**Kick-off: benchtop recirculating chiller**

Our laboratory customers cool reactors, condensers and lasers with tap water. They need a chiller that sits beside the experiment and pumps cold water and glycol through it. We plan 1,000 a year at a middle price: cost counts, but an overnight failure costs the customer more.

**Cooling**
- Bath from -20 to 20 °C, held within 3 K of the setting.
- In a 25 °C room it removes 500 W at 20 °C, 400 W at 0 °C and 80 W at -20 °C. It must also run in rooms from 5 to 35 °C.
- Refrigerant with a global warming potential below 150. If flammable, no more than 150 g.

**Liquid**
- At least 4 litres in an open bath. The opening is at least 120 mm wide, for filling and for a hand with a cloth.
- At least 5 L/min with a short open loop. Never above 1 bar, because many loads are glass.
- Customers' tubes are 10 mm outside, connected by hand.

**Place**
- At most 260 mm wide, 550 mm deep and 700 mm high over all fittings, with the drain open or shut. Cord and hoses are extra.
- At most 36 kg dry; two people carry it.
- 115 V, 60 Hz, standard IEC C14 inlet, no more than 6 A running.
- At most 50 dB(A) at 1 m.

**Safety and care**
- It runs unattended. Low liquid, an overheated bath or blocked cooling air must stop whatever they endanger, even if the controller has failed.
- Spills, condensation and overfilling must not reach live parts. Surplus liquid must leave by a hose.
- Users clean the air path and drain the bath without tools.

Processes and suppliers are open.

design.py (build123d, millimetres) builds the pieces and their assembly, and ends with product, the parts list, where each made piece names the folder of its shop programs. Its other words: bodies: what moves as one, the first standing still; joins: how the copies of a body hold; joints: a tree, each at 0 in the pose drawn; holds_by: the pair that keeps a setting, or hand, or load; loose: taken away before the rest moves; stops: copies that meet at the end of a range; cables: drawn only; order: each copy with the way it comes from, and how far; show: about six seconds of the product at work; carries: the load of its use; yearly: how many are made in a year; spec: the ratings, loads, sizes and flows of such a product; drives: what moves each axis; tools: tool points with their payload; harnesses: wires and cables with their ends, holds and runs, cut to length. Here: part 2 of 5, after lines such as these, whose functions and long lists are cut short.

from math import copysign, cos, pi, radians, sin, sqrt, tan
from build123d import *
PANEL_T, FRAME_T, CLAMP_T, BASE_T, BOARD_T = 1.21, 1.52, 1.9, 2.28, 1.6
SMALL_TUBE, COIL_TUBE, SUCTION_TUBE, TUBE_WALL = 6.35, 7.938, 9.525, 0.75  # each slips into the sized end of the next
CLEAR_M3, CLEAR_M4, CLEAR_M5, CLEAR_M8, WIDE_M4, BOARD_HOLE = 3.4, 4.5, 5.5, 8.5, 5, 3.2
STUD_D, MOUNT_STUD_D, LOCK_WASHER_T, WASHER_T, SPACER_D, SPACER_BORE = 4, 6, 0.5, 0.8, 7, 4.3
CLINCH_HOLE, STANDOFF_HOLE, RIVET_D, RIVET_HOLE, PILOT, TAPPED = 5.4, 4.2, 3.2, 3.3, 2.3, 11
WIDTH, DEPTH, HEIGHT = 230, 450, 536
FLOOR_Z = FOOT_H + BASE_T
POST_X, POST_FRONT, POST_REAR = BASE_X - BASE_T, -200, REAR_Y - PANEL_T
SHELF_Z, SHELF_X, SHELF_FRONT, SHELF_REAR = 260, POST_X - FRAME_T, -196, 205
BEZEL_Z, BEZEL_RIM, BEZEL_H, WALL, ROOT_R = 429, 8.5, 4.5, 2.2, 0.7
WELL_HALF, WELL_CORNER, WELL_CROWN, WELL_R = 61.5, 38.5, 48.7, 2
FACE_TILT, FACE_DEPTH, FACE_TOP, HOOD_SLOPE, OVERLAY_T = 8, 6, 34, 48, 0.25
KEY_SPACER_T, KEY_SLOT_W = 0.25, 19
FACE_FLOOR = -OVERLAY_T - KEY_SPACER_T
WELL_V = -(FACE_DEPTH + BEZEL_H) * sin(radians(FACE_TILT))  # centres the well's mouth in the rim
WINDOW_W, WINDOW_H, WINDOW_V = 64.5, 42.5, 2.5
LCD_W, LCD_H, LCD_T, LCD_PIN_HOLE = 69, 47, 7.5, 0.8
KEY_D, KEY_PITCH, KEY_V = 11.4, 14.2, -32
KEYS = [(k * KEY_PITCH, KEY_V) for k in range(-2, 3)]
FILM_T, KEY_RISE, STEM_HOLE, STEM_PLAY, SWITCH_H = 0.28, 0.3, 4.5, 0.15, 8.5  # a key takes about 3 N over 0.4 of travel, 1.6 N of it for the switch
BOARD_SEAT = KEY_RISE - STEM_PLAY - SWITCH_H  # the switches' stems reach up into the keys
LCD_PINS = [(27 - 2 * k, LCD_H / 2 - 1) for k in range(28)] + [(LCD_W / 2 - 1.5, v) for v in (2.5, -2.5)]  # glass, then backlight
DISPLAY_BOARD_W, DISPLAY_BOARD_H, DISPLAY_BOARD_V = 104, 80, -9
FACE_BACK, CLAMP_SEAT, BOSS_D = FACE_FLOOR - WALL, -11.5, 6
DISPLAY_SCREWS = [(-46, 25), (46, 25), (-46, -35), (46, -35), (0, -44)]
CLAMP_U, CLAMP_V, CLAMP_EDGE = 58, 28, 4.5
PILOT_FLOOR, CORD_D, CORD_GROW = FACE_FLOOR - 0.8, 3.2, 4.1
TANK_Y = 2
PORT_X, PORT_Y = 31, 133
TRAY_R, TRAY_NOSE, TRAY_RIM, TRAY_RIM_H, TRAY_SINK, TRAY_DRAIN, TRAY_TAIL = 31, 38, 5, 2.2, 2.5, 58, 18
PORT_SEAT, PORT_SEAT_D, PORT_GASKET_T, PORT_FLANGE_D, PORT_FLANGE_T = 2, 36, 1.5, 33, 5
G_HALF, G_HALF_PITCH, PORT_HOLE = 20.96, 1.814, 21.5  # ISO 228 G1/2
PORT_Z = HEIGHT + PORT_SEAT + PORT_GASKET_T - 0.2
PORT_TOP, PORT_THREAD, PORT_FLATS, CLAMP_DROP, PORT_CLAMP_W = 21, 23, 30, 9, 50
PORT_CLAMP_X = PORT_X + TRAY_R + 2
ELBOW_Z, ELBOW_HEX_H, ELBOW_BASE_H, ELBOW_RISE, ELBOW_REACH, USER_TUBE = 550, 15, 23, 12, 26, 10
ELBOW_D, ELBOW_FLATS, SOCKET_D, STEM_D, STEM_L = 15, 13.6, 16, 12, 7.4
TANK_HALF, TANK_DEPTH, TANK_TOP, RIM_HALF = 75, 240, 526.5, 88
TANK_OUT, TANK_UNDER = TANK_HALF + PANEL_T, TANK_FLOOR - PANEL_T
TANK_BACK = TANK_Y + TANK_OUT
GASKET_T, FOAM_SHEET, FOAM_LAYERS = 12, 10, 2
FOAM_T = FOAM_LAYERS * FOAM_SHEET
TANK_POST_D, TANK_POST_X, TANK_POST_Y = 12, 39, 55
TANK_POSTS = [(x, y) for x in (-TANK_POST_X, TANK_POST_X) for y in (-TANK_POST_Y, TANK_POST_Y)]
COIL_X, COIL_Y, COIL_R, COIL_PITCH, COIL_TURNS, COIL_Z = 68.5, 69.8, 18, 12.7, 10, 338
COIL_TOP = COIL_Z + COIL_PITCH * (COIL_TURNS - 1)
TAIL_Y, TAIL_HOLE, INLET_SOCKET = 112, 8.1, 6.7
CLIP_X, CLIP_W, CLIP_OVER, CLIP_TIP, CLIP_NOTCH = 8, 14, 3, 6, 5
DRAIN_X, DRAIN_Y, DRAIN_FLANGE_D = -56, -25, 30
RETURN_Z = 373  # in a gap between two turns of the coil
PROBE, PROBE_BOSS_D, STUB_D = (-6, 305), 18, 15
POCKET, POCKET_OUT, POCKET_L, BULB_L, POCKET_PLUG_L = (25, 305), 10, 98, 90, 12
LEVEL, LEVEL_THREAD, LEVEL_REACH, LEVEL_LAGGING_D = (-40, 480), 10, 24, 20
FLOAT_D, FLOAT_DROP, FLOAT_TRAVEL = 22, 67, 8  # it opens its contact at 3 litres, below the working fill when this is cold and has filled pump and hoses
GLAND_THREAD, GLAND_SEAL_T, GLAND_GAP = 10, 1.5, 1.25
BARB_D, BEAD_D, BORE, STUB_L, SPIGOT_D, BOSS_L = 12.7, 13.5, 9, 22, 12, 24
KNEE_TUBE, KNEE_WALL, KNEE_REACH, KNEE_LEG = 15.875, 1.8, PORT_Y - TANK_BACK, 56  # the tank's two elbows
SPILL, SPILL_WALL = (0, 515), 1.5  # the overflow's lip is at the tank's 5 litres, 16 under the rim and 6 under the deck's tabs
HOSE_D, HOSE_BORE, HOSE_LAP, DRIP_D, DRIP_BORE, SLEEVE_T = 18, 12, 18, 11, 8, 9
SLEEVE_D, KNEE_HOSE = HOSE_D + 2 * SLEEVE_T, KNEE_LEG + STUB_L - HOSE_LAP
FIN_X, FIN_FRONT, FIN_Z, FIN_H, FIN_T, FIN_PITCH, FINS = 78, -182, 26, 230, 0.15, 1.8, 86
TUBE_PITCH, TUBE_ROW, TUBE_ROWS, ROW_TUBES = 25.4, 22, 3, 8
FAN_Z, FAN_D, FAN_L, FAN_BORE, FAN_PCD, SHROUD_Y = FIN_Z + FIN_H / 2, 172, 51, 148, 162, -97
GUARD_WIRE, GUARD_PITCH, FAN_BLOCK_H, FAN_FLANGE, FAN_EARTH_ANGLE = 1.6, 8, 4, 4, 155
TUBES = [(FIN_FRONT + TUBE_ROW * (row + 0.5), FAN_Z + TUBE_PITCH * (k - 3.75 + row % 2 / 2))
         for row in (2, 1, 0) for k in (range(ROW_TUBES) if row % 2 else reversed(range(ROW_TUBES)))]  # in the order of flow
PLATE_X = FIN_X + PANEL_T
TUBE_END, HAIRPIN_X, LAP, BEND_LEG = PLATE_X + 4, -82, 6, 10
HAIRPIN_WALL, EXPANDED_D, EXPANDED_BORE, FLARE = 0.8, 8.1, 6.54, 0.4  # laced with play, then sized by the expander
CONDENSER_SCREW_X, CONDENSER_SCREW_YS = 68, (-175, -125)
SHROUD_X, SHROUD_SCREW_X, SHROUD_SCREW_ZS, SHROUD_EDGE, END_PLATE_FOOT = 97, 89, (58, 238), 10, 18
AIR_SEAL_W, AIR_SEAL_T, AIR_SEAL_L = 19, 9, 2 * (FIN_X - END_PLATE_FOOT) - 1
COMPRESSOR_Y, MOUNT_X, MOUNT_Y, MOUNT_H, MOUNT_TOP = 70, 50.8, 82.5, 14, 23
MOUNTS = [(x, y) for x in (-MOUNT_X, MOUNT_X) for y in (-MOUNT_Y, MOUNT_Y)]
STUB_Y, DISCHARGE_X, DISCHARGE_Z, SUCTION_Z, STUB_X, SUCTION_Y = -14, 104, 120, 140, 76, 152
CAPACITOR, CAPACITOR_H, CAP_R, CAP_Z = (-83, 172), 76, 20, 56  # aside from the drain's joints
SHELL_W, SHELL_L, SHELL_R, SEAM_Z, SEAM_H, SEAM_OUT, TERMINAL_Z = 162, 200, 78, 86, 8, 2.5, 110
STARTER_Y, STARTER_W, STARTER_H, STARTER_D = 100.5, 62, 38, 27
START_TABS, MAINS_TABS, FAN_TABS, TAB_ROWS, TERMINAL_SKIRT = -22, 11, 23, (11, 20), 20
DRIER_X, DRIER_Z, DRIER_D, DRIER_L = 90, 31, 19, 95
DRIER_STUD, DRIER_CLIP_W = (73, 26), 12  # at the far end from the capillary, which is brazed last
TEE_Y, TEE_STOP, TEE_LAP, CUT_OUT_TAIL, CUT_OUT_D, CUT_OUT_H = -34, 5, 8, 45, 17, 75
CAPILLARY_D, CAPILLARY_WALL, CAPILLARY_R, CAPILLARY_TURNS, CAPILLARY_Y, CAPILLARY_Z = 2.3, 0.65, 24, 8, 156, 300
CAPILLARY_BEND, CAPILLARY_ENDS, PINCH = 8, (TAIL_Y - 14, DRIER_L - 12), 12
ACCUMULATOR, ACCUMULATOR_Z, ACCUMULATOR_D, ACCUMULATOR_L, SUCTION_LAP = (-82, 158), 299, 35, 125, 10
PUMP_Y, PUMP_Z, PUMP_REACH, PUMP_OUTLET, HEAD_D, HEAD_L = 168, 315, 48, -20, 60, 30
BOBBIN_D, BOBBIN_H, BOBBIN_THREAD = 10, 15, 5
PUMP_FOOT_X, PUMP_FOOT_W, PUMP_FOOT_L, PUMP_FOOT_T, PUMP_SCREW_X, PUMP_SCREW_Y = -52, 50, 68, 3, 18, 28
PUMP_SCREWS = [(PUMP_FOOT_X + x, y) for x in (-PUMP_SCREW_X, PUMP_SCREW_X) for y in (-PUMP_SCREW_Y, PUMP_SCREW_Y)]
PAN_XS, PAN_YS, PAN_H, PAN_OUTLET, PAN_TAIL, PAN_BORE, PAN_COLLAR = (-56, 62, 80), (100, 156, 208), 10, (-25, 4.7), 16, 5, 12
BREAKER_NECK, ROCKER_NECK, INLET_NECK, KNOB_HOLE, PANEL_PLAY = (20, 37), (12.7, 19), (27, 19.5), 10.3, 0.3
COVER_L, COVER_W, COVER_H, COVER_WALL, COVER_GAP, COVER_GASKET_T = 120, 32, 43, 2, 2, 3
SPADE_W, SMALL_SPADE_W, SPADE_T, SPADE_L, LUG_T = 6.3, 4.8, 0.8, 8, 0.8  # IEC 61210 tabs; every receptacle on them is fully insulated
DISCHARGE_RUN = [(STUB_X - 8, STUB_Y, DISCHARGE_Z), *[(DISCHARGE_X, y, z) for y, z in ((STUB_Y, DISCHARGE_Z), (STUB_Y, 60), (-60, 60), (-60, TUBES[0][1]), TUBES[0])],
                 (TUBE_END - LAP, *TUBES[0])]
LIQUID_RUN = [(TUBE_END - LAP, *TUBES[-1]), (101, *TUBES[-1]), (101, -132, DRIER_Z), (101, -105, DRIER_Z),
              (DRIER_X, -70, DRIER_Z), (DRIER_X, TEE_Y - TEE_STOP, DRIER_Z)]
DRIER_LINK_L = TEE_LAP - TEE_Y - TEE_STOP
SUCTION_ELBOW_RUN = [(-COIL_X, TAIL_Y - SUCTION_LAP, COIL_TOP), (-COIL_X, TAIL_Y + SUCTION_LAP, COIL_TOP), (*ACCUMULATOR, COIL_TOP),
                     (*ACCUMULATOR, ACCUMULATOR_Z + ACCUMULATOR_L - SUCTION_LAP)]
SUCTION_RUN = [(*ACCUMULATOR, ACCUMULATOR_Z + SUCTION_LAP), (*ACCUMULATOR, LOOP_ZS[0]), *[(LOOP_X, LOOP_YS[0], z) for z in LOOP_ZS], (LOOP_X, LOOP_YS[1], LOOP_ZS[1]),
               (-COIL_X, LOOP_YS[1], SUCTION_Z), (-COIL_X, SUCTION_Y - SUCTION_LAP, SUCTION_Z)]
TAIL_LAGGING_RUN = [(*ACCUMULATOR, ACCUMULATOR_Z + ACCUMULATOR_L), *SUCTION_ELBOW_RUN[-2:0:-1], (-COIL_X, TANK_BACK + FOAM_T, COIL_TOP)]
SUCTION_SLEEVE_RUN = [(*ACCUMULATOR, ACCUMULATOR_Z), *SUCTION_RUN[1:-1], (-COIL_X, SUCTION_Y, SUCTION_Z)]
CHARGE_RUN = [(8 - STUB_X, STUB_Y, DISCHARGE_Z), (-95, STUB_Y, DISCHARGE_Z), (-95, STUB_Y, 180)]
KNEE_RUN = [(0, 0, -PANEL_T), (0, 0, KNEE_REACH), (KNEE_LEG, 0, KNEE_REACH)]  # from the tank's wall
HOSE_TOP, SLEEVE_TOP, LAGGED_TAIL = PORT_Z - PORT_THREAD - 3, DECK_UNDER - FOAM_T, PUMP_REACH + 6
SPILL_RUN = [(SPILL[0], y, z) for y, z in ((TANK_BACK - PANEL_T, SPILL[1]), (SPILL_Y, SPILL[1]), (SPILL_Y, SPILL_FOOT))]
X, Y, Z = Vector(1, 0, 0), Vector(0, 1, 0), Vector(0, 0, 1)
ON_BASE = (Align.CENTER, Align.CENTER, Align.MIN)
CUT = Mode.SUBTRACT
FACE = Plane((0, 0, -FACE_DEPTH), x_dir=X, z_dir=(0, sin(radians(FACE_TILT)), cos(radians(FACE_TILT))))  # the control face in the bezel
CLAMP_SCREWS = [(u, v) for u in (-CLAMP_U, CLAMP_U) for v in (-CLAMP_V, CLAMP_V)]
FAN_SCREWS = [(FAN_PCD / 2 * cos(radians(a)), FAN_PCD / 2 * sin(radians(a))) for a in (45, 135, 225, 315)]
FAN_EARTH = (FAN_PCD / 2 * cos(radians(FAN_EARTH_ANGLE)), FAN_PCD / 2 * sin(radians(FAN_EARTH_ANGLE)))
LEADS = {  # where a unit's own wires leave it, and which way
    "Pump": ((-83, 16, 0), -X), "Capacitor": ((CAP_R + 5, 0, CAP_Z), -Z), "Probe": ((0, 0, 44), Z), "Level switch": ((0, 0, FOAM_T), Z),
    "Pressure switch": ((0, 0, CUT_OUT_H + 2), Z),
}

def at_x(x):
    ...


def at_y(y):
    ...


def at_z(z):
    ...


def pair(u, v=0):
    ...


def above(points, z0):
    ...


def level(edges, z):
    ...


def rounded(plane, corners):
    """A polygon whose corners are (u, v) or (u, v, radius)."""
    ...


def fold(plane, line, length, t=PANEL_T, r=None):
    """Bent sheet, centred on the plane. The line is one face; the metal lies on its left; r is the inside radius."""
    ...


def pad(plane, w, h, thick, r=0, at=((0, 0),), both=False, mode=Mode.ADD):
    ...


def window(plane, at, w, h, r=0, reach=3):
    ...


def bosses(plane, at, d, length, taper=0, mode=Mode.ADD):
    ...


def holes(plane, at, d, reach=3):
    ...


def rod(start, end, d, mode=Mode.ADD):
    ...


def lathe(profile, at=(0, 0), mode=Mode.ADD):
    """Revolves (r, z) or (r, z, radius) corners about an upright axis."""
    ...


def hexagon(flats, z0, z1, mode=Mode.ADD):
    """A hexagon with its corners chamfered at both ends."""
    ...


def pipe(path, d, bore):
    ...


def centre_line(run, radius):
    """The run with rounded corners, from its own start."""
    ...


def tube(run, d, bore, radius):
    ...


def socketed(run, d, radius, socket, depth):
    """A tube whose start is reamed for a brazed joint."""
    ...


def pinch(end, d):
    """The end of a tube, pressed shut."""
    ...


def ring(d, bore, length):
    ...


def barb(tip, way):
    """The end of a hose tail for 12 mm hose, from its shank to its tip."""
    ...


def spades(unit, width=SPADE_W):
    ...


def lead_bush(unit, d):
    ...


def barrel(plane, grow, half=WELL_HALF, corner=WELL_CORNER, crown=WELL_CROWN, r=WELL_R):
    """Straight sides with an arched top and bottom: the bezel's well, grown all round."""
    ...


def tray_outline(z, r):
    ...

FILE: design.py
# ---------------------------------------------------------------- ports

def make_port_tray():
    with BuildPart() as part:
        inside, under = TRAY_R - TRAY_RIM, -TRAY_SINK - WALL
        extrude(tray_outline(0, TRAY_R), TRAY_RIM_H, taper=3)
        extrude(tray_outline(0, inside + WALL), under, taper=3)
        fillet(level(part.edges(Select.LAST), 0), ROOT_R)
        extrude(tray_outline(TRAY_RIM_H, inside), -TRAY_RIM_H - TRAY_SINK, taper=5, mode=CUT)
        fillet(part.edges().group_by(Axis.Z)[-1], 2)
        fillet(level(part.edges(), -TRAY_SINK), 2)
        for at in pair(PORT_X):  # cored seats for the bulkheads
            r, seat, draft = PORT_HOLE / 2, PORT_SEAT_D / 2, 0.4
            lathe([(0, PORT_SEAT), (seat - draft, PORT_SEAT, 1.5), (seat, -TRAY_SINK, 1.5), (seat + 2, -TRAY_SINK), (seat + 2, under), (0, under)], at)
            lathe([(0, PORT_SEAT - WALL), (seat - WALL - draft, PORT_SEAT - WALL), (seat - WALL, under), (0, under)], at, CUT)
            lathe([(0, 0), (r + WALL, 0), (r + WALL - 0.2, -CLAMP_DROP), (0, -CLAMP_DROP)], at)
            lathe([(0, PORT_SEAT), (r, PORT_SEAT), (r + 0.2, -CLAMP_DROP), (0, -CLAMP_DROP)], at, CUT)
        fillet(level(part.edges(), PORT_SEAT - WALL), ROOT_R)
        lathe([(0, -TRAY_SINK - 1), (5.3, -TRAY_SINK - 1), (5.3, under), (4.4, under, ROOT_R), (4.15, -TRAY_TAIL), (0, -TRAY_TAIL)], (0, TRAY_DRAIN))  # hose tail
        lathe([(0, -TRAY_SINK), (3.7, -TRAY_SINK), (2.7, -TRAY_SINK - 1), (2.45, -TRAY_TAIL), (0, -TRAY_TAIL)], (0, TRAY_DRAIN), CUT)
    return part.part


def make_port_clamp():
    with BuildPart() as part:  # draws the tray onto the deck
        u = PORT_CLAMP_X
        fold(at_y(0), [(-u, CLAMP_DROP - PANEL_T), (-u, -CLAMP_T), (u, -CLAMP_T), (u, CLAMP_DROP - PANEL_T)], PORT_CLAMP_W, CLAMP_T)
        holes(at_z(0), pair(PORT_X), PORT_HOLE)
    return part.part


def make_port_lagging():
    with BuildPart() as part:  # wound over the clamp and the nuts, and pressed up against deck and tray
        pad(at_z(-PANEL_T), 2 * (PORT_CLAMP_X + SLEEVE_T), PORT_CLAMP_W + 2 * SLEEVE_T, -FOAM_T, SLEEVE_T)
        fillet(part.edges().group_by(Axis.Z)[0], 5)
        pad(at_z(0), 2 * PORT_CLAMP_X, PORT_CLAMP_W, -CLAMP_DROP - CLAMP_T, mode=CUT)
        extrude(tray_outline(0, TRAY_R - TRAY_RIM + WALL), -TRAY_SINK - WALL, mode=CUT)
        holes(at_z(0), pair(PORT_X), PORT_FLATS, 2 * FOAM_T)
        start = Vector(SPILL_RUN[0]) - Vector(0, PORT_Y, HEIGHT)
        with BuildSketch(Plane(start, z_dir=Y)) as dent:  # clears the overflow pipe
            Circle(BARB_D / 2 + 0.5)
        sweep(dent.sketch, Pos(start) * centre_line(SPILL_RUN, 2 * BARB_D), mode=CUT)
    return part.part


def make_port_gasket():
    return ring(PORT_FLANGE_D - 0.5, 21, PORT_GASKET_T)


def make_bulkhead():
    with BuildPart() as part:  # G1/2 male at both sides of the flange
        r, f, t, tip = G_HALF / 2, PORT_FLANGE_D / 2, PORT_FLANGE_T, -PORT_THREAD - 21
        lathe([(BORE / 2, PORT_TOP), (r - 1.3, PORT_TOP), (r, PORT_TOP - 1.3), (r, t + 3), (9, t + 3), (9, t), (f - 0.5, t), (f, t - 0.5), (f, 0),
               (r, 0), (r, 1.3 - PORT_THREAD), (r - 1.3, -PORT_THREAD), (BARB_D / 2, -PORT_THREAD), *barb(tip, -1), (BORE / 2, tip)])
        window(at_z(0), pair(PORT_FLATS / 2 + 5), 10, PORT_FLANGE_D, reach=t)  # spanner flats
    return part.part


def make_port_nut():
    with BuildPart() as part:
        hexagon(26, 0, 6)
        holes(at_z(0), [(0, 0)], G_HALF, 6)
    return part.part


def make_thread_tape():
    return ring(23, G_HALF, ELBOW_Z - PORT_Z - PORT_FLANGE_T)  # the turns below the elbow; the tape goes on up the thread, where it seals


def make_elbow_base():
    with BuildPart() as part:  # G1/2 female
        top, bore, seat = ELBOW_BASE_H, STEM_D / 2 + 0.05, ELBOW_BASE_H - STEM_L - 0.1
        hexagon(24, 0, ELBOW_HEX_H)
        lathe([(0, ELBOW_HEX_H), (9.7, ELBOW_HEX_H), (9.7, top - 0.5), (9.2, top), (0, top)])
        lathe([(0, 0), (G_HALF / 2, 0), (G_HALF / 2, 12), (4, 12), (4, seat), (bore, seat), (bore, top), (0, top)], mode=CUT)
    return part.part


def make_elbow():
    with BuildPart() as part:  # a forged body with two flats, and a push-in socket for tube of 10 outside
        r, s, end, knee = ELBOW_D / 2, SOCKET_D / 2, ELBOW_REACH, Vector(0, 0, ELBOW_RISE)
        lathe([(0, -STEM_L), (STEM_D / 2, -STEM_L), (STEM_D / 2, 0.1), (r + 0.05, 0.1), (r + 0.05, ELBOW_RISE + r + 0.05, r), (0, ELBOW_RISE + r + 0.05)])
        rod(knee, knee + Y * 10, ELBOW_D)
        window(at_y(0), pair(ELBOW_FLATS, ELBOW_RISE), ELBOW_FLATS, 2 * ELBOW_RISE, reach=end)
        socket = [(9.5, 0), (9.5, s, 0.5), (18.2, s), (18.5, s - 0.3), (18.8, s), (21, s, 0.4), (21, 6.3), (end - 3.2, 6.3),
                  (end - 3.2, s, 0.5), (end, s, 0.8), (end, 5.6), (end - 1, 4.6), (end - 1, 0)]
        revolve(rounded(Plane(knee, x_dir=Y, z_dir=X), socket), Axis(knee, Y))
        rod(Z * -STEM_L, knee + Z * 4, 8, CUT)
        rod(knee, knee + Y * end, 7.6, CUT)
        rod(knee + Y * (end - 18), knee + Y * end, USER_TUBE + 0.2, CUT)
    return part.part


# ---------------------------------------------------------------- control face

def well_outline(plane, grow):
    lean = cos(radians(FACE_TILT))
    return barrel(Plane(plane.location * Pos(0, WELL_V)), grow, WELL_HALF, WELL_CORNER * lean, WELL_CROWN * lean)


def well(grow):
    """The bezel's recess, grown by a wall: a floor that leans back, walls square to it, and a sloping hood."""
    floor, knee, deep = FACE_FLOOR - grow, FACE_TOP + grow * tan(radians(HOOD_SLOPE / 2)), 22
    with BuildPart(mode=Mode.PRIVATE) as room:
        extrude(well_outline(at_z(floor + deep), grow + 0.2), -deep, taper=1)
        split(bisect_by=Plane((0, knee, floor), z_dir=Z.rotate(Axis.X, HOOD_SLOPE)))
        fillet(room.edges().filter_by(lambda edge: any(edge in face.edges() for face in room.faces() if face.normal_at().Z < -0.5)), ROOT_R + grow / 2)
    return FACE.location * room.part


def make_bezel():
    """It leaves its mould square to the control face."""
    with BuildPart() as part:
        add(well(WALL))
        split(bisect_by=at_z(BEZEL_H - 1), keep=Keep.BOTTOM)
        with BuildPart() as rim:
            extrude(barrel(at_z(0), BEZEL_RIM), BEZEL_H, taper=FACE_TILT + 1)
            fillet(rim.edges().group_by(Axis.Z)[-1], BEZEL_H)
            extrude(barrel(at_z(0), BEZEL_RIM - WALL), BEZEL_H - WALL, taper=25, mode=CUT)
        add(well(0), mode=CUT)
        fillet(level(part.edges(), BEZEL_H - WALL), ROOT_R)
        fillet(part.faces().sort_by(Axis.Z)[-1].inner_wires()[0].edges(), WALL)
        window(FACE, [(0, WINDOW_V)], LCD_W + 0.6, LCD_H + 0.6, ROOT_R)
        holes(FACE, KEYS, STEM_HOLE)
        for screws, seat in ((DISPLAY_SCREWS, BOARD_SEAT), (CLAMP_SCREWS, CLAMP_SEAT)):  # cored bosses
            bosses(FACE.offset(FACE_BACK), screws, BOSS_D, seat - FACE_BACK, taper=0.6)
            fillet(part.edges(Select.LAST).group_by(Axis(FACE.origin, FACE.z_dir))[-1], ROOT_R)
            bosses(FACE.offset(seat), screws, PILOT + 0.1, PILOT_FLOOR - seat, taper=0.6, mode=CUT)
            fillet(part.edges(Select.LAST).group_by(Axis(FACE.origin, FACE.z_dir))[-1], ROOT_R)
    return part.part


def make_bezel_seal():
    with BuildPart() as part:  # squeezed by a quarter under the rim: keeps spills out and the clamps tight
        path = barrel(at_z(0), CORD_GROW).wire()
        with BuildSketch(Plane(path @ 0, z_dir=path % 0)) as section:
            Circle(CORD_D / 2)
        sweep(section.sketch, path)
    return part.part


def make_right_bezel_clamp(mirrored=False):
    with BuildPart() as part:  # its leg bears on the fascia, behind the bezel's rim
        leg, seat = WELL_HALF + BEZEL_RIM - CLAMP_U, FACE.offset(CLAMP_SEAT).location
        fold(at_y(0), [(-CLAMP_EDGE, -PANEL_T), (leg, -PANEL_T), (leg, -2 * CLAMP_SEAT)], 2 * (CLAMP_V + CLAMP_EDGE))
        split(bisect_by=Plane(seat.inverse() * Pos(0, 0, -PANEL_T)), keep=Keep.BOTTOM)
        holes(at_z(0), [(0, -CLAMP_V), (0, CLAMP_V)], CLEAR_M3)
        if mirrored:
            mirror(about=Plane.YZ, mode=Mode.REPLACE)
    return part.part


def make_left_bezel_clamp():
    return make_right_bezel_clamp(True)


def face_sheet(thick):
    with BuildPart(mode=Mode.PRIVATE) as sheet:
        extrude(well_outline(at_z(0), -1), thick)
        split(bisect_by=at_y(FACE_TOP - 0.4), keep=Keep.TOP)
    return sheet.part


def make_overlay():
    with BuildPart() as part:
        add(face_sheet(OVERLAY_T))
        window(at_z(0), [(0, WINDOW_V)], WINDOW_W, WINDOW_H, 2)
        holes(at_z(0), KEYS, KEY_D + 0.2)
    return part.part


def make_key_spacer():
    with BuildPart() as part:  # bonds the membrane, and leaves it free to flex all round the keys
        add(face_sheet(KEY_SPACER_T))
        window(at_z(0), [(0, WINDOW_V)], WINDOW_W, WINDOW_H, 2)
        window(at_z(0), [(0, KEY_V)], (len(KEYS) - 1) * KEY_PITCH + KEY_SLOT_W, KEY_SLOT_W, 6)
    return part.part


def pillows(z, mode=Mode.ADD):
    for key in KEYS:
        lathe([(0, z), (KEY_D / 2, z), (KEY_D / 2 - KEY_RISE, z + KEY_RISE), (0, z + KEY_RISE)], key, mode)


def make_membrane():
    """One unbroken film over display and switches, with the keys embossed in it."""
    with BuildPart() as part:
        add(face_sheet(FILM_T))
        pillows(FILM_T)
        pillows(0, CUT)
    return part.part


def make_display():
    with BuildPart() as part:
        Box(LCD_W, LCD_H, LCD_T, align=ON_BASE)
        bosses(at_z(0), LCD_PINS, LCD_PIN_HOLE - 0.3, -BOARD_T - 1.5)
    return part.part


def make_display_board():
    with BuildPart() as part:
        pad(at_z(0), DISPLAY_BOARD_W, DISPLAY_BOARD_H, BOARD_T, 2, [(0, DISPLAY_BOARD_V)])
        holes(at_z(0), DISPLAY_SCREWS, BOARD_HOLE)
        holes(at_z(0), [(u, WINDOW_V + v) for u, v in LCD_PINS], LCD_PIN_HOLE)
    return part.part


# ---------------------------------------------------------------- tank

INTAKE, RETURN = (PORT_X, PUMP_Z), (-PORT_X, RETURN_Z)
TAILS = [(COIL_X, COIL_Z), (-COIL_X, COIL_TOP)]


def make_tank_wall():
    with BuildPart() as part:
        u = TANK_OUT
        fold(at_z(TANK_DEPTH / 2), [(-u, u), (-u, -u), (u, -u), (u, u)], TANK_DEPTH)
        holes(at_x(-u), [(POCKET[0] - TANK_Y, POCKET[1] - TANK_UNDER)], TAIL_HOLE)
    return part.part


def make_tank_floor():
    """The floor and the rear wall."""
    with BuildPart() as part:
        fold(at_x(0), [(-TANK_HALF, 0), (TANK_OUT, 0), (TANK_OUT, TANK_DEPTH)], 2 * TANK_HALF)
        fillet(part.edges().filter_by(Axis.Z).group_by(Axis.Y)[0], PANEL_T)
        holes(at_z(0), [(DRAIN_X, DRAIN_Y - TANK_Y)], KNEE_TUBE + 0.2)
        holes(at_y(TANK_OUT), above([RETURN], TANK_UNDER), KNEE_TUBE + 0.2)
        holes(at_y(TANK_OUT), above([INTAKE, PROBE], TANK_UNDER), SPIGOT_D + 0.2)
        holes(at_y(TANK_OUT), above(TAILS, TANK_UNDER), TAIL_HOLE)
        holes(at_y(TANK_OUT), above([LEVEL], TANK_UNDER), LEVEL_THREAD + PANEL_PLAY)
        holes(at_y(TANK_OUT), above([SPILL], TANK_UNDER), BARB_D + 0.2)
    return part.part


def make_tank_rim():
    with BuildPart() as part:
        pad(at_z(0), 2 * RIM_HALF, 2 * RIM_HALF, PANEL_T, 5)
        window(at_z(0), [(0, 0)], 2 * TANK_HALF, 2 * TANK_HALF, PANEL_T)
    return part.part


def make_tank_gasket():
    with BuildPart() as part:  # closed-cell EPDM sponge, squeezed by a third between deck and rim
        pad(at_z(0), 2 * RIM_HALF, 2 * RIM_HALF, GASKET_T, 5)
        window(at_z(0), [(0, 0)], 2 * TANK_OUT + 2, 2 * TANK_OUT + 2, 2, GASKET_T)  # with room to bulge
    return part.part


def make_tank_stub():
    with BuildPart() as part:
        lathe([(BORE / 2, -PANEL_T), (SPIGOT_D / 2, -PANEL_T), (SPIGOT_D / 2, 0), (STUB_D / 2, 0), (STUB_D / 2, STUB_L - 19),
               (BARB_D / 2, STUB_L - 19), *barb(STUB_L, 1), (BORE / 2, STUB_L)])
    return part.part


def make_tank_elbow():
    return tube(KNEE_RUN, KNEE_TUBE, KNEE_TUBE - 2 * KNEE_WALL, 2 * KNEE_TUBE)  # turns the return and the drain, so that their hoses run straight


def make_overflow_pipe():
    return tube(SPILL_RUN, BARB_D, BARB_D - 2 * SPILL_WALL, 2 * BARB_D)  # leads off what swells or drains back, before it reaches the rim


def make_bulb_pocket():
    with BuildPart() as part:  # holds the whole of the thermostat's bulb in the bath, in heat paste
        add(ring(COIL_TUBE, COIL_TUBE - 2 * TUBE_WALL, POCKET_L))
        pinch(at_z(POCKET_L), COIL_TUBE)
    return part.part


def make_pocket_plug():
    with BuildPart() as part:  # slit to its middle for the capillary
        r = COIL_TUBE / 2 - TUBE_WALL + 0.1
        lathe([(0.6, -FOAM_SHEET), (4.5, -FOAM_SHEET), (4.5, 0), (r, 0), (r, POCKET_PLUG_L - 1), (r - 0.5, POCKET_PLUG_L), (0.6, POCKET_PLUG_L)])
    return part.part


def make_probe_boss():
    with BuildPart() as part:  # M12 x 1.5 for a gland
        r = PROBE_BOSS_D / 2
        lathe([(3.25, -PANEL_T), (SPIGOT_D / 2, -PANEL_T), (SPIGOT_D / 2, 0), (r, 0), (r, BOSS_L - 0.5), (r - 0.5, BOSS_L), (6, BOSS_L),
               (6, BOSS_L - TAPPED), (5.25, BOSS_L - TAPPED), (5.25, BOSS_L - TAPPED - 5), (3.25, BOSS_L - TAPPED - 6.2)])
    return part.part


def make_tank_post():
    with BuildPart() as part:  # tapped M5
        r = TANK_POST_D / 2
        lathe([(2.5, 0), (r - 0.5, 0), (r, 0.5), (r, TANK_UNDER - SHELF_Z), (0, TANK_UNDER - SHELF_Z),
               (0, TAPPED + 4.25), (2.1, TAPPED + 3), (2.1, TAPPED), (2.5, TAPPED)])
    return part.part


def make_drain_flange():
    return ring(DRAIN_FLANGE_D, BORE, PANEL_T)


COIL_CORNERS = [(u * COIL_X, TANK_Y + v * COIL_Y, COIL_Z + k * COIL_PITCH) for k in range(COIL_TURNS) for u, v in ((1, 1), (1, -1), (-1, -1), (-1, 1))]
COIL_RUN = [(COIL_X, TAIL_Y, COIL_Z), *COIL_CORNERS[1:-1], (-COIL_X, TAIL_Y, COIL_TOP)]  # level on three sides, climbing along the rear wall


def make_evaporator():
    """It is fed at the bottom and leaves at the top, so that it keeps its liquid when the compressor stops."""
    return socketed(COIL_RUN, COIL_TUBE, COIL_R, INLET_SOCKET, LAP + 1)


def make_coil_clip():
    """A strap behind the coil that hooks round its lowest turns."""
    with BuildPart() as part:
        r = TANK_HALF - PANEL_T - COIL_Y
        with BuildSketch(Plane.YZ):
            Circle(r + PANEL_T)
            Circle(r, mode=CUT)
            split(bisect_by=Plane.XZ)
            for y, high in ((-r - PANEL_T, COIL_TOP - COIL_Z + CLIP_OVER), (r, COIL_PITCH + CLIP_OVER)):
                with Locations((y, 0)):
                    Rectangle(PANEL_T, high, align=Align.MIN)
        extrude(amount=CLIP_W / 2, both=True)
        window(at_y(-r), pair(CLIP_W / 2, COIL_TOP - COIL_Z + CLIP_OVER), CLIP_W - CLIP_TIP, 2 * CLIP_OVER)
        holes(at_y(r), [(0, COIL_PITCH + CLIP_OVER)], CLIP_NOTCH)  # takes the tack weld
    return part.part


FOAM_H = TANK_TOP - PANEL_T - SHELF_Z


def make_right_insulation():
    with BuildPart() as part:
        Box(2 * (TANK_OUT + FOAM_T), FOAM_H, FOAM_SHEET, align=(Align.CENTER, Align.MIN, Align.MIN))
    return part.part


def make_left_insulation():
    with BuildPart() as part:
        add(make_right_insulation())
        holes(at_z(0), [(POCKET[0] - TANK_Y, POCKET[1] - SHELF_Z)], FOAM_SHEET, FOAM_T)
    return part.part


def make_front_insulation():
    with BuildPart() as part:
        Box(2 * TANK_OUT, FOAM_H, FOAM_SHEET, align=(Align.CENTER, Align.MIN, Align.MIN))
    return part.part


def make_rear_insulation():
    with BuildPart() as part:
        add(make_front_insulation())
        for place, d in ((INTAKE, SLEEVE_D), (RETURN, round(KNEE_TUBE)), (PROBE, PROBE_BOSS_D + 1), (LEVEL, LEVEL_LAGGING_D)):
            holes(at_z(0), above([place], SHELF_Z), d, FOAM_T)
        for x, z in above(TAILS, SHELF_Z):
            window(at_z(0), [(x * TANK_OUT / COIL_X, z)], 2 * (TANK_OUT - COIL_X) + FOAM_SHEET, FOAM_SHEET, 4, FOAM_T)
        window(at_z(0), [(SPILL[0], FOAM_H)], round(BARB_D), 2 * (SHELF_Z + FOAM_H - SPILL[1]) + round(BARB_D), 5, FOAM_T)
    return part.part


def make_floor_insulation():
    with BuildPart() as part:
        Box(2 * TANK_OUT, 2 * TANK_OUT, FOAM_SHEET, align=ON_BASE)
        holes(at_z(0), TANK_POSTS, TANK_POST_D + 1, FOAM_SHEET)
        holes(at_z(0), [(DRAIN_X, DRAIN_Y - TANK_Y)], round(KNEE_TUBE), FOAM_SHEET)
    return part.part


def make_probe_gland():
    with BuildPart() as part:
        rod((0, 0, -GLAND_THREAD), (0, 0, 8), 12)
        hexagon(17, 0, 5)
        hexagon(14, 7, 16)
        holes(at_z(0), [(0, 0)], 6, 16)
    return part.part


def make_probe():
    with BuildPart() as part:
        lathe([(0, -30), (3, -30, 2), (3, 44), (0, 44)])
    return part.part


def make_probe_lagging():
    with BuildPart() as part:
        r, nut = PROBE_BOSS_D / 2, BOSS_L + GLAND_GAP + 16
        lathe([(r, FOAM_T), (r + SLEEVE_T, FOAM_T), (r + SLEEVE_T, nut + 5, 6), (3, nut + 5), (3, nut), (r, nut)])
    return part.part


def make_thermostat_bulb():
    with BuildPart() as part:
        lathe([(0, 0), (1, 0), (3, 3), (3, BULB_L - 4), (1, BULB_L), (0, BULB_L)])
    return part.part


def make_level_switch():
    """An angled stem with a sealed reed contact. It goes through the wall from inside."""
    with BuildPart() as part:
        seat, knee = -PANEL_T - GLAND_GAP, Vector(0, 0, -LEVEL_REACH)
        foot = knee - Y * FLOAT_DROP
        with BuildLine() as stem:
            FilletPolyline((0, 0, 0), knee, foot, radius=10)
        with BuildSketch() as section:
            Circle(4)
        sweep(section.sketch, stem.wire())
        hexagon(17, seat - 5, seat)
        rod((0, 0, seat), (0, 0, 10), LEVEL_THREAD)
        rod((0, 0, 0), LEADS["Level switch"][0], 6)
        for stop, way in ((foot, -Y), (foot + Y * (FLOAT_D + FLOAT_TRAVEL), Y)):
            rod(stop, stop + way * 2, 14)
    return part.part


def make_float():
    with BuildPart() as part:
        lathe([(4.3, 0), (FLOAT_D / 2, 0, 4), (FLOAT_D / 2, FLOAT_D, 4), (4.3, FLOAT_D)])
    return part.part


def make_level_lagging():
    with BuildPart() as part:  # fills the insulation's hole over the nut
        lathe([(LEVEL_THREAD / 2, 5), (LEVEL_LAGGING_D / 2, 5), (LEVEL_LAGGING_D / 2, FOAM_T), (3, FOAM_T), (3, 10), (LEVEL_THREAD / 2, 10)])
    return part.part


# ---------------------------------------------------------------- refrigerant circuit

FIN_HOLES = [(y - FIN_FRONT, z - FIN_Z) for y, z in TUBES]
FIN_STACK = (FINS - 1) * FIN_PITCH + FIN_T


def make_fin_pack():
    with BuildPart() as part:  # separate fins, stacked collar on collar, as one solid
        with Locations(*[(0, 0, k * FIN_PITCH) for k in range(FINS)]):
            Box(TUBE_ROWS * TUBE_ROW, FIN_H, FIN_T, align=Align.MIN)
        bosses(at_z(0), FIN_HOLES, EXPANDED_D + 2 * FIN_T, FIN_STACK)  # collars
        bosses(at_z(0), FIN_HOLES, EXPANDED_D, FIN_STACK, mode=CUT)
    return part.part


def u_tube(d, leg, wall=TUBE_WALL):
    with BuildPart() as part:
        with BuildLine(Plane.XZ) as path:
            r = TUBE_PITCH / 2
            Line((-r, 0), (-r, leg))
            ThreePointArc((-r, leg), (0, leg + r), (r, leg))
            Line((r, leg), (r, 0))
        pipe(path.wire(), d, d - 2 * wall)
    return part.part

def hairpin_blank():
    return u_tube(COIL_TUBE, TUBE_END - HAIRPIN_X, HAIRPIN_WALL)


def make_hairpin():
    """As it is after lacing: the legs expanded into the fins, and their mouths flared for the return bends."""
    with BuildPart() as part:
        add(hairpin_blank())
        r, bore, stock, end = EXPANDED_D / 2, EXPANDED_BORE / 2, COIL_TUBE / 2, TUBE_END + PLATE_X
        bosses(at_z(0), pair(TUBE_PITCH / 2), EXPANDED_D, end, mode=CUT)
        for leg in pair(TUBE_PITCH / 2):
            lathe([(bore + FLARE, 0), (r + FLARE, 0), (r, 1), (r, end), (stock - 0.1, end + 1), (bore, end + 1), (bore, 1)], leg)
    return part.part


def make_return_bend():
    return u_tube(SMALL_TUBE, BEND_LEG)


def make_right_end_plate(mirrored=False):
    with BuildPart() as part:
        top, low, high = FIN_Z + FIN_H - FLOOR_Z, SHROUD_SCREW_ZS[0] - SHROUD_EDGE - FLOOR_Z, SHROUD_SCREW_ZS[1] + SHROUD_EDGE - FLOOR_Z
        front, rear = POST_FRONT + FRAME_T + 0.5 - SHROUD_Y, -4
        fold(at_y((front + rear) / 2), [(-END_PLATE_FOOT, 0), (PANEL_T, 0), (PANEL_T, top)], rear - front)
        fold(at_z((low + high) / 2), [(SHROUD_X - FIN_X, 0), (0, 0), (0, -10)], high - low)
        holes(at_x(0), [(y - SHROUD_Y, z - FLOOR_Z) for y, z in TUBES], EXPANDED_D + 0.05)
        holes(at_z(0), [(CONDENSER_SCREW_X - FIN_X, y - SHROUD_Y) for y in CONDENSER_SCREW_YS], CLINCH_HOLE)
        holes(at_y(0), [(SHROUD_SCREW_X - FIN_X, z - FLOOR_Z) for z in SHROUD_SCREW_ZS], CLINCH_HOLE)
        if mirrored:
            mirror(about=Plane.YZ, mode=Mode.REPLACE)
    return part.part


def make_left_end_plate():
    return make_right_end_plate(True)


def make_shroud():
    with BuildPart() as part:
        v, reach = FIN_H / 2 + PANEL_T, FIN_FRONT + TUBE_ROWS * TUBE_ROW + 0.5 - SHROUD_Y
        low, high = SHROUD_SCREW_ZS
        fold(at_x(0), [(reach, -v), (PANEL_T, -v), (PANEL_T, v), (reach, v)], 2 * FIN_X - 1)
        pad(at_y(PANEL_T), 2 * SHROUD_X, high - low + 2 * SHROUD_EDGE, PANEL_T, 2, [(0, (low + high) / 2 - FAN_Z)])
        holes(at_y(0), [(0, 0)], FAN_BORE)
        holes(at_y(0), FAN_SCREWS, CLINCH_HOLE)
        holes(at_y(0), [p for z in SHROUD_SCREW_ZS for p in pair(SHROUD_SCREW_X, z - FAN_Z)], WIDE_M4)
    return part.part


def make_air_seal():
    with BuildPart() as part:  # squeezed by a quarter, it keeps warm air from going back under the shroud
        Box(AIR_SEAL_L, AIR_SEAL_W, AIR_SEAL_T, align=ON_BASE)
    return part.part


def make_fan_frame():
    with BuildPart() as part:
        r, f, t = FAN_BORE / 2, FAN_D / 2, FAN_FLANGE
        lathe([(r, 0), (f, 0), (f, t), (r + 2.5, t), (r + 2.5, FAN_L - t), (f, FAN_L - t), (f, FAN_L), (r, FAN_L)])
        for w, h in ((FAN_BORE + 2, 7), (7, FAN_BORE + 2)):  # struts
            pad(at_z(FAN_L - t), w, h, t)
        lathe([(0, FAN_L), (30, FAN_L), (30, FAN_L - 6), (24, FAN_L - 6), (24, 12), (3.05, 12), (3.05, 42), (0, 42)])  # stator
        holes(at_z(0), FAN_SCREWS, CLEAR_M4, FAN_L)
        holes(at_z(FAN_L), [FAN_EARTH], STUD_D, t)  # earth point, tapped M4 in a bare spot face
        pad(at_z(FAN_L), 16, 8, FAN_BLOCK_H, 1, [(0, -FAN_PCD / 2)])  # terminal block
        spades("Fan frame", SMALL_SPADE_W)
    return part.part


def make_fan_rotor():
    with BuildPart() as part:
        lathe([(0, 4), (30, 4, 5), (30, 43), (25, 43), (25, 11.9), (3, 11.9), (3, 41.9), (0, 41.9)])
        with BuildPart(mode=Mode.PRIVATE) as blade:
            for r, chord, angle in ((26, 36, 52), (67, 58, 28)):
                with BuildSketch(Plane((r, 0, 24), x_dir=Y, z_dir=X)):
                    Rectangle(chord, 1.6, rotation=-angle)
            loft()
        with PolarLocations(0, 5):
            add(blade.part)
    return part.part


def make_fan_guard():
    with BuildPart() as part:
        bosses(at_z(0), FAN_SCREWS, CLEAR_M4 + 2 * GUARD_WIRE, GUARD_WIRE)
        for eye in FAN_SCREWS:
            rod(Vector(eye) * 0.08 + Z * GUARD_WIRE / 2, Vector(eye) + Z * GUARD_WIRE / 2, GUARD_WIRE - 0.1)
        with Locations((0, 0, 1.2 * GUARD_WIRE)):
            for r in range(GUARD_PITCH, FAN_BORE // 2, GUARD_PITCH):
                Torus(r, GUARD_WIRE / 2)
        holes(at_z(0), FAN_SCREWS, CLEAR_M4)
    return part.part


def make_compressor():
    with BuildPart() as part:
        pad(at_z(MOUNT_H + 2), SHELL_W, SHELL_L, 172, SHELL_R)
        fillet(part.edges().group_by(Axis.Z)[-1] + part.edges().group_by(Axis.Z)[0], 56)
        pad(at_z(SEAM_Z - SEAM_H / 2), SHELL_W + 2 * SEAM_OUT, SHELL_L + 2 * SEAM_OUT, SEAM_H, SHELL_R + SEAM_OUT)  # the shell's welded seam
        pad(at_z(MOUNT_H), 2 * MOUNT_X + 30, 2 * MOUNT_Y + 30, 3, 15)
        holes(at_z(MOUNT_H), MOUNTS, 16, 3.5)
        y, z = STUB_Y - COMPRESSOR_Y, DISCHARGE_Z - FLOOR_Z
        suction = Vector(-COIL_X, SUCTION_Y - COMPRESSOR_Y, SUCTION_Z - FLOOR_Z)
        for mouth, way, d, lap in ((Vector(STUB_X, y, z), X, SMALL_TUBE, 8), (Vector(-STUB_X, y, z), -X, SMALL_TUBE, 8), (suction, Y, SUCTION_TUBE, 10)):
            rod(mouth, mouth - way * 45, d + 2)
            rod(mouth, mouth - way * lap, d + 0.1, CUT)
            rod(mouth, mouth - way * 44, d - 1.5, CUT)
        pad(at_y(106), 30, 26, 12, 3, [(0, TERMINAL_Z)])  # fence round the sealed terminals
        spades("Compressor")
    return part.part


def make_starter():
    """Terminal block with the start relay and the overload protector."""
    with BuildPart() as part:
        pad(at_z(0), STARTER_W, STARTER_H, STARTER_D, 5)
        fillet(part.edges().group_by(Axis.Z)[-1], 3)
        pad(at_z(0), 30, 26, 5.5, 3, mode=CUT)
        bosses(at_z(STARTER_D), [(0, 0)], PILOT, -8, mode=CUT)
        spades("Starter")
    return part.part


def make_terminal_cover():
    """Drip-proof: it closes against the shell round the starter and all the tabs, and the wires come in from below."""
    with BuildPart() as part:
        w, h, middle = STARTER_W + 2 * PANEL_PLAY, STARTER_H + TERMINAL_SKIRT + 2 * PANEL_PLAY, [(0, TERMINAL_SKIRT / 2)]
        pad(at_z(STARTER_D + COVER_WALL), w + 2 * COVER_WALL, h + 2 * COVER_WALL, -2 * STARTER_D, 2 + COVER_WALL, middle)
        fillet(part.edges().group_by(Axis.Z)[-1], COVER_WALL)
        pad(at_z(STARTER_D), w, h, -2 * STARTER_D, 2, middle, mode=CUT)
        for grow, reach in ((PANEL_PLAY, h), (SEAM_OUT + PANEL_PLAY, SEAM_H / 2 + PANEL_PLAY)):
            window(at_y(TERMINAL_Z - SEAM_Z), [(0, -STARTER_Y)], SHELL_W + 2 * grow, SHELL_L + 2 * grow, SHELL_R + grow, reach)
        for u, wide in ((START_TABS, 7), (0, 4), ((MAINS_TABS + FAN_TABS) / 2, 16)):  # ways for the wires
            window(at_y(STARTER_H / 2 + TERMINAL_SKIRT), [(u, 0)], wide, 2 * STARTER_D - 2, 1.5)
        holes(at_z(STARTER_D), [(0, 0)], CLEAR_M3)
    return part.part


def make_compressor_mount():
    with BuildPart() as part:
        lathe([(4.5, 0), (14, 0), (14, MOUNT_H, 2), (8, MOUNT_H), (8, MOUNT_H + 3), (9.5, MOUNT_H + 3), (7.5, MOUNT_TOP - 1), (4.5, MOUNT_TOP - 1)])
    return part.part


def make_mount_sleeve():
    return ring(9, 6.4, MOUNT_TOP)


def make_capacitor():
    with BuildPart() as part:
        lathe([(0, -10), (4, -10), (4, 0), (18, 0, 1), (18, CAP_Z), (CAP_R, CAP_Z), (CAP_R, CAPACITOR_H, 3), (0, CAPACITOR_H)])
        pad(at_z(CAP_Z + 2), 22, 12, 13, 5, [(CAP_R, 0)])  # the end cap is closed on top, and its hood turns the leads down
        lead_bush("Capacitor", 8)
    return part.part


def make_drier():
    with BuildPart() as part:
        inlet, outlet, r, end = SMALL_TUBE / 2 + 0.05, CAPILLARY_D / 2 + 0.05, DRIER_D / 2, DRIER_L
        lathe([(inlet, 0), (4, 0), (4, 9), (r, 18), (r, end - 20), (2.2, end - 9), (2.2, end), (outlet, end),
               (outlet, end - 9.5), (r - 0.7, end - 20.5), (r - 0.7, 18.5), (inlet, 9.5)])
    return part.part


def make_drier_clip():
    """Keeps the compressor's shaking off the capillary's brazed joint."""
    with BuildPart() as part:
        reach, high = DRIER_X - DRIER_STUD[0], DRIER_Z - FLOOR_Z
        pad(at_z(0), reach + DRIER_CLIP_W, DRIER_CLIP_W, FRAME_T, 3, [(reach / 2, 0)])
        bosses(at_y(DRIER_CLIP_W / 2 + 1), [(reach, high)], 2 * high - 1, DRIER_CLIP_W + 2)
        holes(at_y(0), [(reach, high)], DRIER_D, DRIER_CLIP_W)
        holes(at_z(0), [(0, 0)], CLEAR_M4)
    return part.part


def make_discharge_line():
    return tube(DISCHARGE_RUN, SMALL_TUBE, SMALL_TUBE - 2 * TUBE_WALL, 2 * SMALL_TUBE)


def make_liquid_line():
    return tube(LIQUID_RUN, SMALL_TUBE, SMALL_TUBE - 2 * TUBE_WALL, 2 * SMALL_TUBE)


def make_liquid_tee():
    with BuildPart() as part:
        for d, start, mode in ((SMALL_TUBE + 1.7, 0, Mode.ADD), (SMALL_TUBE - 1, 0, CUT), (SMALL_TUBE + 0.1, TEE_STOP, CUT)):
            for way in (Y, -Y, Z):
                rod(way * start, way * (TEE_STOP + TEE_LAP), d, mode)
    return part.part


def make_drier_link():
    return ring(SMALL_TUBE, SMALL_TUBE - 2 * TUBE_WALL, DRIER_LINK_L)


def make_pressure_switch():
    """It stops the compressor if the filter clogs or the fan stalls. Its long tail keeps the torch off the potted contact."""
    with BuildPart() as part:
        tail, r = SMALL_TUBE / 2, CUT_OUT_D / 2
        lathe([(tail - TUBE_WALL, 0), (tail, 0), (tail, CUT_OUT_TAIL), (r, CUT_OUT_TAIL, 2), (r, CUT_OUT_TAIL + 10), (r - 1, CUT_OUT_TAIL + 10),
               (r - 1, CUT_OUT_H, 1), (0, CUT_OUT_H), (0, CUT_OUT_TAIL + 3), (tail - TUBE_WALL, CUT_OUT_TAIL + 3)])
        lead_bush("Pressure switch", 7)
    return part.part


def make_suction_elbow():
    return socketed(SUCTION_ELBOW_RUN, SUCTION_TUBE, 2 * SUCTION_TUBE, TAIL_HOLE, SUCTION_LAP)


def make_accumulator():
    """Liquid settles round the standpipe, and goes back with the oil through its bleed hole."""
    with BuildPart() as part:
        bore, r, lap, top, wall = SUCTION_TUBE / 2 + 0.05, ACCUMULATOR_D / 2, SUCTION_LAP, ACCUMULATOR_L, 1
        neck, low, high = bore + wall, lap + 7, top - lap - 7
        lathe([(bore, 0), (neck, 0), (neck, lap), (r, low - wall), (r, high + wall), (neck, top - lap), (neck, top), (bore, top), (bore, top - lap - wall),
               (r - wall, high), (r - wall, low), (bore, lap + wall), (bore, high), (0, high), (0, high - wall), (4, high - wall), (4, lap), (bore, lap)])
        holes(at_x(0), [(0, high - 5)], 6.5, neck)  # the vapour's way into the standpipe
        rod((0, 0, low), (neck, 0, low), 1, CUT)
    return part.part


def make_accumulator_lagging():
    """It goes on over the suction elbow to the tank's insulation."""
    with BuildPart() as part:
        r, lap, top, neck = ACCUMULATOR_D / 2, SUCTION_LAP, ACCUMULATOR_L, SUCTION_TUBE / 2 + 1.05
        lathe([(neck, 0), (neck + SLEEVE_T, 0), (r + SLEEVE_T, lap, 6), (r + SLEEVE_T, top - lap, 6), (neck + SLEEVE_T, top), (neck, top),
               (neck, top - lap), (r, top - lap - 6), (r, lap + 6), (neck, lap)])
        add(Pos(0, 0, top) * tube(TAIL_LAGGING_RUN, SUCTION_TUBE + 2 * SLEEVE_T, SUCTION_TUBE, 2 * SUCTION_TUBE))
    return part.part


def make_suction_line():
    return tube(SUCTION_RUN, SUCTION_TUBE, SUCTION_TUBE - 2 * TUBE_WALL, 2 * SUCTION_TUBE)


def make_suction_sleeve():
    return tube(SUCTION_SLEEVE_RUN, SUCTION_TUBE + 2 * SLEEVE_T, SUCTION_TUBE, 2 * SUCTION_TUBE)


def make_inlet_sleeve():
    """Keeps frost off the evaporator's cold inlet. It is slit, to go on after brazing."""
    d, length = COIL_TUBE + 2 * SLEEVE_T, TAIL_Y + 4 - TANK_BACK - FOAM_T
    with BuildPart() as part:
        add(ring(d, COIL_TUBE, length))
        pad(at_z(0), d / 2, 0.5, length, at=[(-d / 4, 0)], mode=CUT)
    return part.part


def charging_blank_run():
    """The tube stays open until the circuit has been evacuated and charged through it."""
    return [*CHARGE_RUN[:-1], tuple(Vector(CHARGE_RUN[-1]) + Z * (1.2 * SMALL_TUBE + PINCH))]


def make_charging_tube():
    with BuildPart() as part:
        pipe(centre_line(CHARGE_RUN, 2 * SMALL_TUBE), SMALL_TUBE, SMALL_TUBE - 2 * TUBE_WALL)
        pinch(Plane(Vector(CHARGE_RUN[-1]) - Vector(CHARGE_RUN[0])), SMALL_TUBE)
    return part.part


def capillary_path():
    """Its origin is where the run from the evaporator meets the coil."""
    across = DRIER_X - COIL_X
    step, top, low = across / (2 * CAPILLARY_TURNS), COIL_Z - CAPILLARY_Z, DRIER_Z - CAPILLARY_Z
    with BuildLine(mode=Mode.PRIVATE) as path:
        FilletPolyline((0, CAPILLARY_ENDS[0] - CAPILLARY_Y, top), (0, 0, top), (0, 0, 0), radius=CAPILLARY_BEND)
        turns = [(k * step, -2 * CAPILLARY_R * (k % 2), 0) for k in range(2 * CAPILLARY_TURNS + 1)]
        for k, ends in enumerate(zip(turns, turns[1:])):
            TangentArc(*ends, tangent=Z if k % 2 else -Z)
        FilletPolyline((across, 0, 0), (across, 0, low), (across, CAPILLARY_ENDS[1] - CAPILLARY_Y, low), radius=CAPILLARY_BEND)
    return path.wire()


def make_capillary():
    with BuildPart() as part:
        pipe(capillary_path(), CAPILLARY_D, CAPILLARY_D - 2 * CAPILLARY_WALL)
    return part.part


def make_capillary_bush():
    with BuildPart() as part:
        r = INLET_SOCKET / 2 - 0.05
        lathe([(1.2, -LAP), (r - 0.3, -LAP), (r, 0.3 - LAP), (r, 0), (3.8, 0), (3.8, 2), (2.4, 4), (1.2, 4)])
    return part.part


# ---------------------------------------------------------------- coolant circuit

PUMP_FOOT = SHELF_Z + BOBBIN_H - PUMP_Z
PUMP_TAILS = [(Vector(0, 0, 0), -Y, 22), (Y * PUMP_OUTLET, Z, 10)]  # inlet and outlet: a point of the axis, its way, and where it meets the ring channel
PAN_RIM = Plane((0, PUMP_Y, 0), x_dir=X, z_dir=-Z)  # the pan lies floor up in its mould
PAN_SPOUT = Plane(PAN_RIM.from_local_coords((PAN_OUTLET[0], PAN_YS[-1], PAN_OUTLET[1] - PAN_H)), x_dir=X, z_dir=PAN_RIM.y_dir)


def make_pump():
    with BuildPart() as part:
        rod(X * -HEAD_L / 2, X * HEAD_L / 2, HEAD_D)  # head
        rod((-80, 0, 0), X * -HEAD_L / 2, 48)  # motor
        lead_bush("Pump", 7)
        pad(at_z(PUMP_FOOT), PUMP_FOOT_W, PUMP_FOOT_L, PUMP_FOOT_T, 4, [(PUMP_FOOT_X, 0)])
        pad(at_z(PUMP_FOOT), PUMP_FOOT_W, 24, 18, at=[(PUMP_FOOT_X, 0)])
        holes(at_z(PUMP_FOOT), PUMP_SCREWS, CLEAR_M4)
        bosses(at_x(HEAD_L / 2), [(u, v) for u in (-18.5, 18.5) for v in (-18.5, 18.5)], 5.5, 2)
        for axis, way, root in PUMP_TAILS:
            tip = axis + way * PUMP_REACH
            rod(axis + way * root, tip, BARB_D)
            rod(tip - way * 4, tip - way * 2, BEAD_D)
            rod(axis + way * root, tip, BORE, CUT)
        rod((-5, 0, 0), (5, 0, 0), 54, CUT)  # ring channel
        rod((-30.1, 0, 0), (0, 0, 0), 22.2, CUT)  # sealing cup
    return part.part


def make_impeller():
    with BuildPart() as part:
        lathe([(0, -30), (11, -30), (11, -3), (19.5, -3), (19.5, 3), (5, 3), (5, 4.9), (0, 4.9)])
        with PolarLocations(18, 24):
            Box(7, 2.6, 8, mode=CUT)
    return part.part


def make_pump_mount():
    with BuildPart() as part:  # rubber between a stud and a tapped insert, with no metal from one to the other
        lathe([*shank(4, BOBBIN_THREAD), (BOBBIN_D / 2, 0), (BOBBIN_D / 2, BOBBIN_H), (2, BOBBIN_H), (2, BOBBIN_H - BOBBIN_THREAD), (0, BOBBIN_H - BOBBIN_THREAD)])
    return part.part


def make_pump_lagging():
    """It is wound over the head and both clips once these are pinched."""
    with BuildPart() as part:
        rod(X * (-HEAD_L / 2 - SLEEVE_T), X * (HEAD_L / 2 + SLEEVE_T), HEAD_D + 2 * SLEEVE_T)
        fillet(part.edges().filter_by(GeomType.CIRCLE), 5)
        for axis, way, root in PUMP_TAILS:
            rod(axis + way * root, axis + way * LAGGED_TAIL, SLEEVE_D)
        for axis, way, root in PUMP_TAILS:
            rod(axis + way * root, axis + way * LAGGED_TAIL, HOSE_D, CUT)
        rod(X * -HEAD_L / 2, X * HEAD_L / 2, HEAD_D, CUT)
        rod((0, 0, 0), X * -HEAD_L, 48, CUT)
    return part.part


def pan_outline(grow):
    (x0, x1, x2), (y0, y1, y2) = PAN_XS, PAN_YS
    r = 5 + grow
    return rounded(PAN_RIM, [(x0 - grow, y0 - grow, r), (x2 + grow, y0 - grow, r), (x2 + grow, y1 + grow, r), (x1 + grow, y1 + grow, 3 - grow),
                             (x1 + grow, y2 + grow, r), (x0 - grow, y2 + grow, r)])
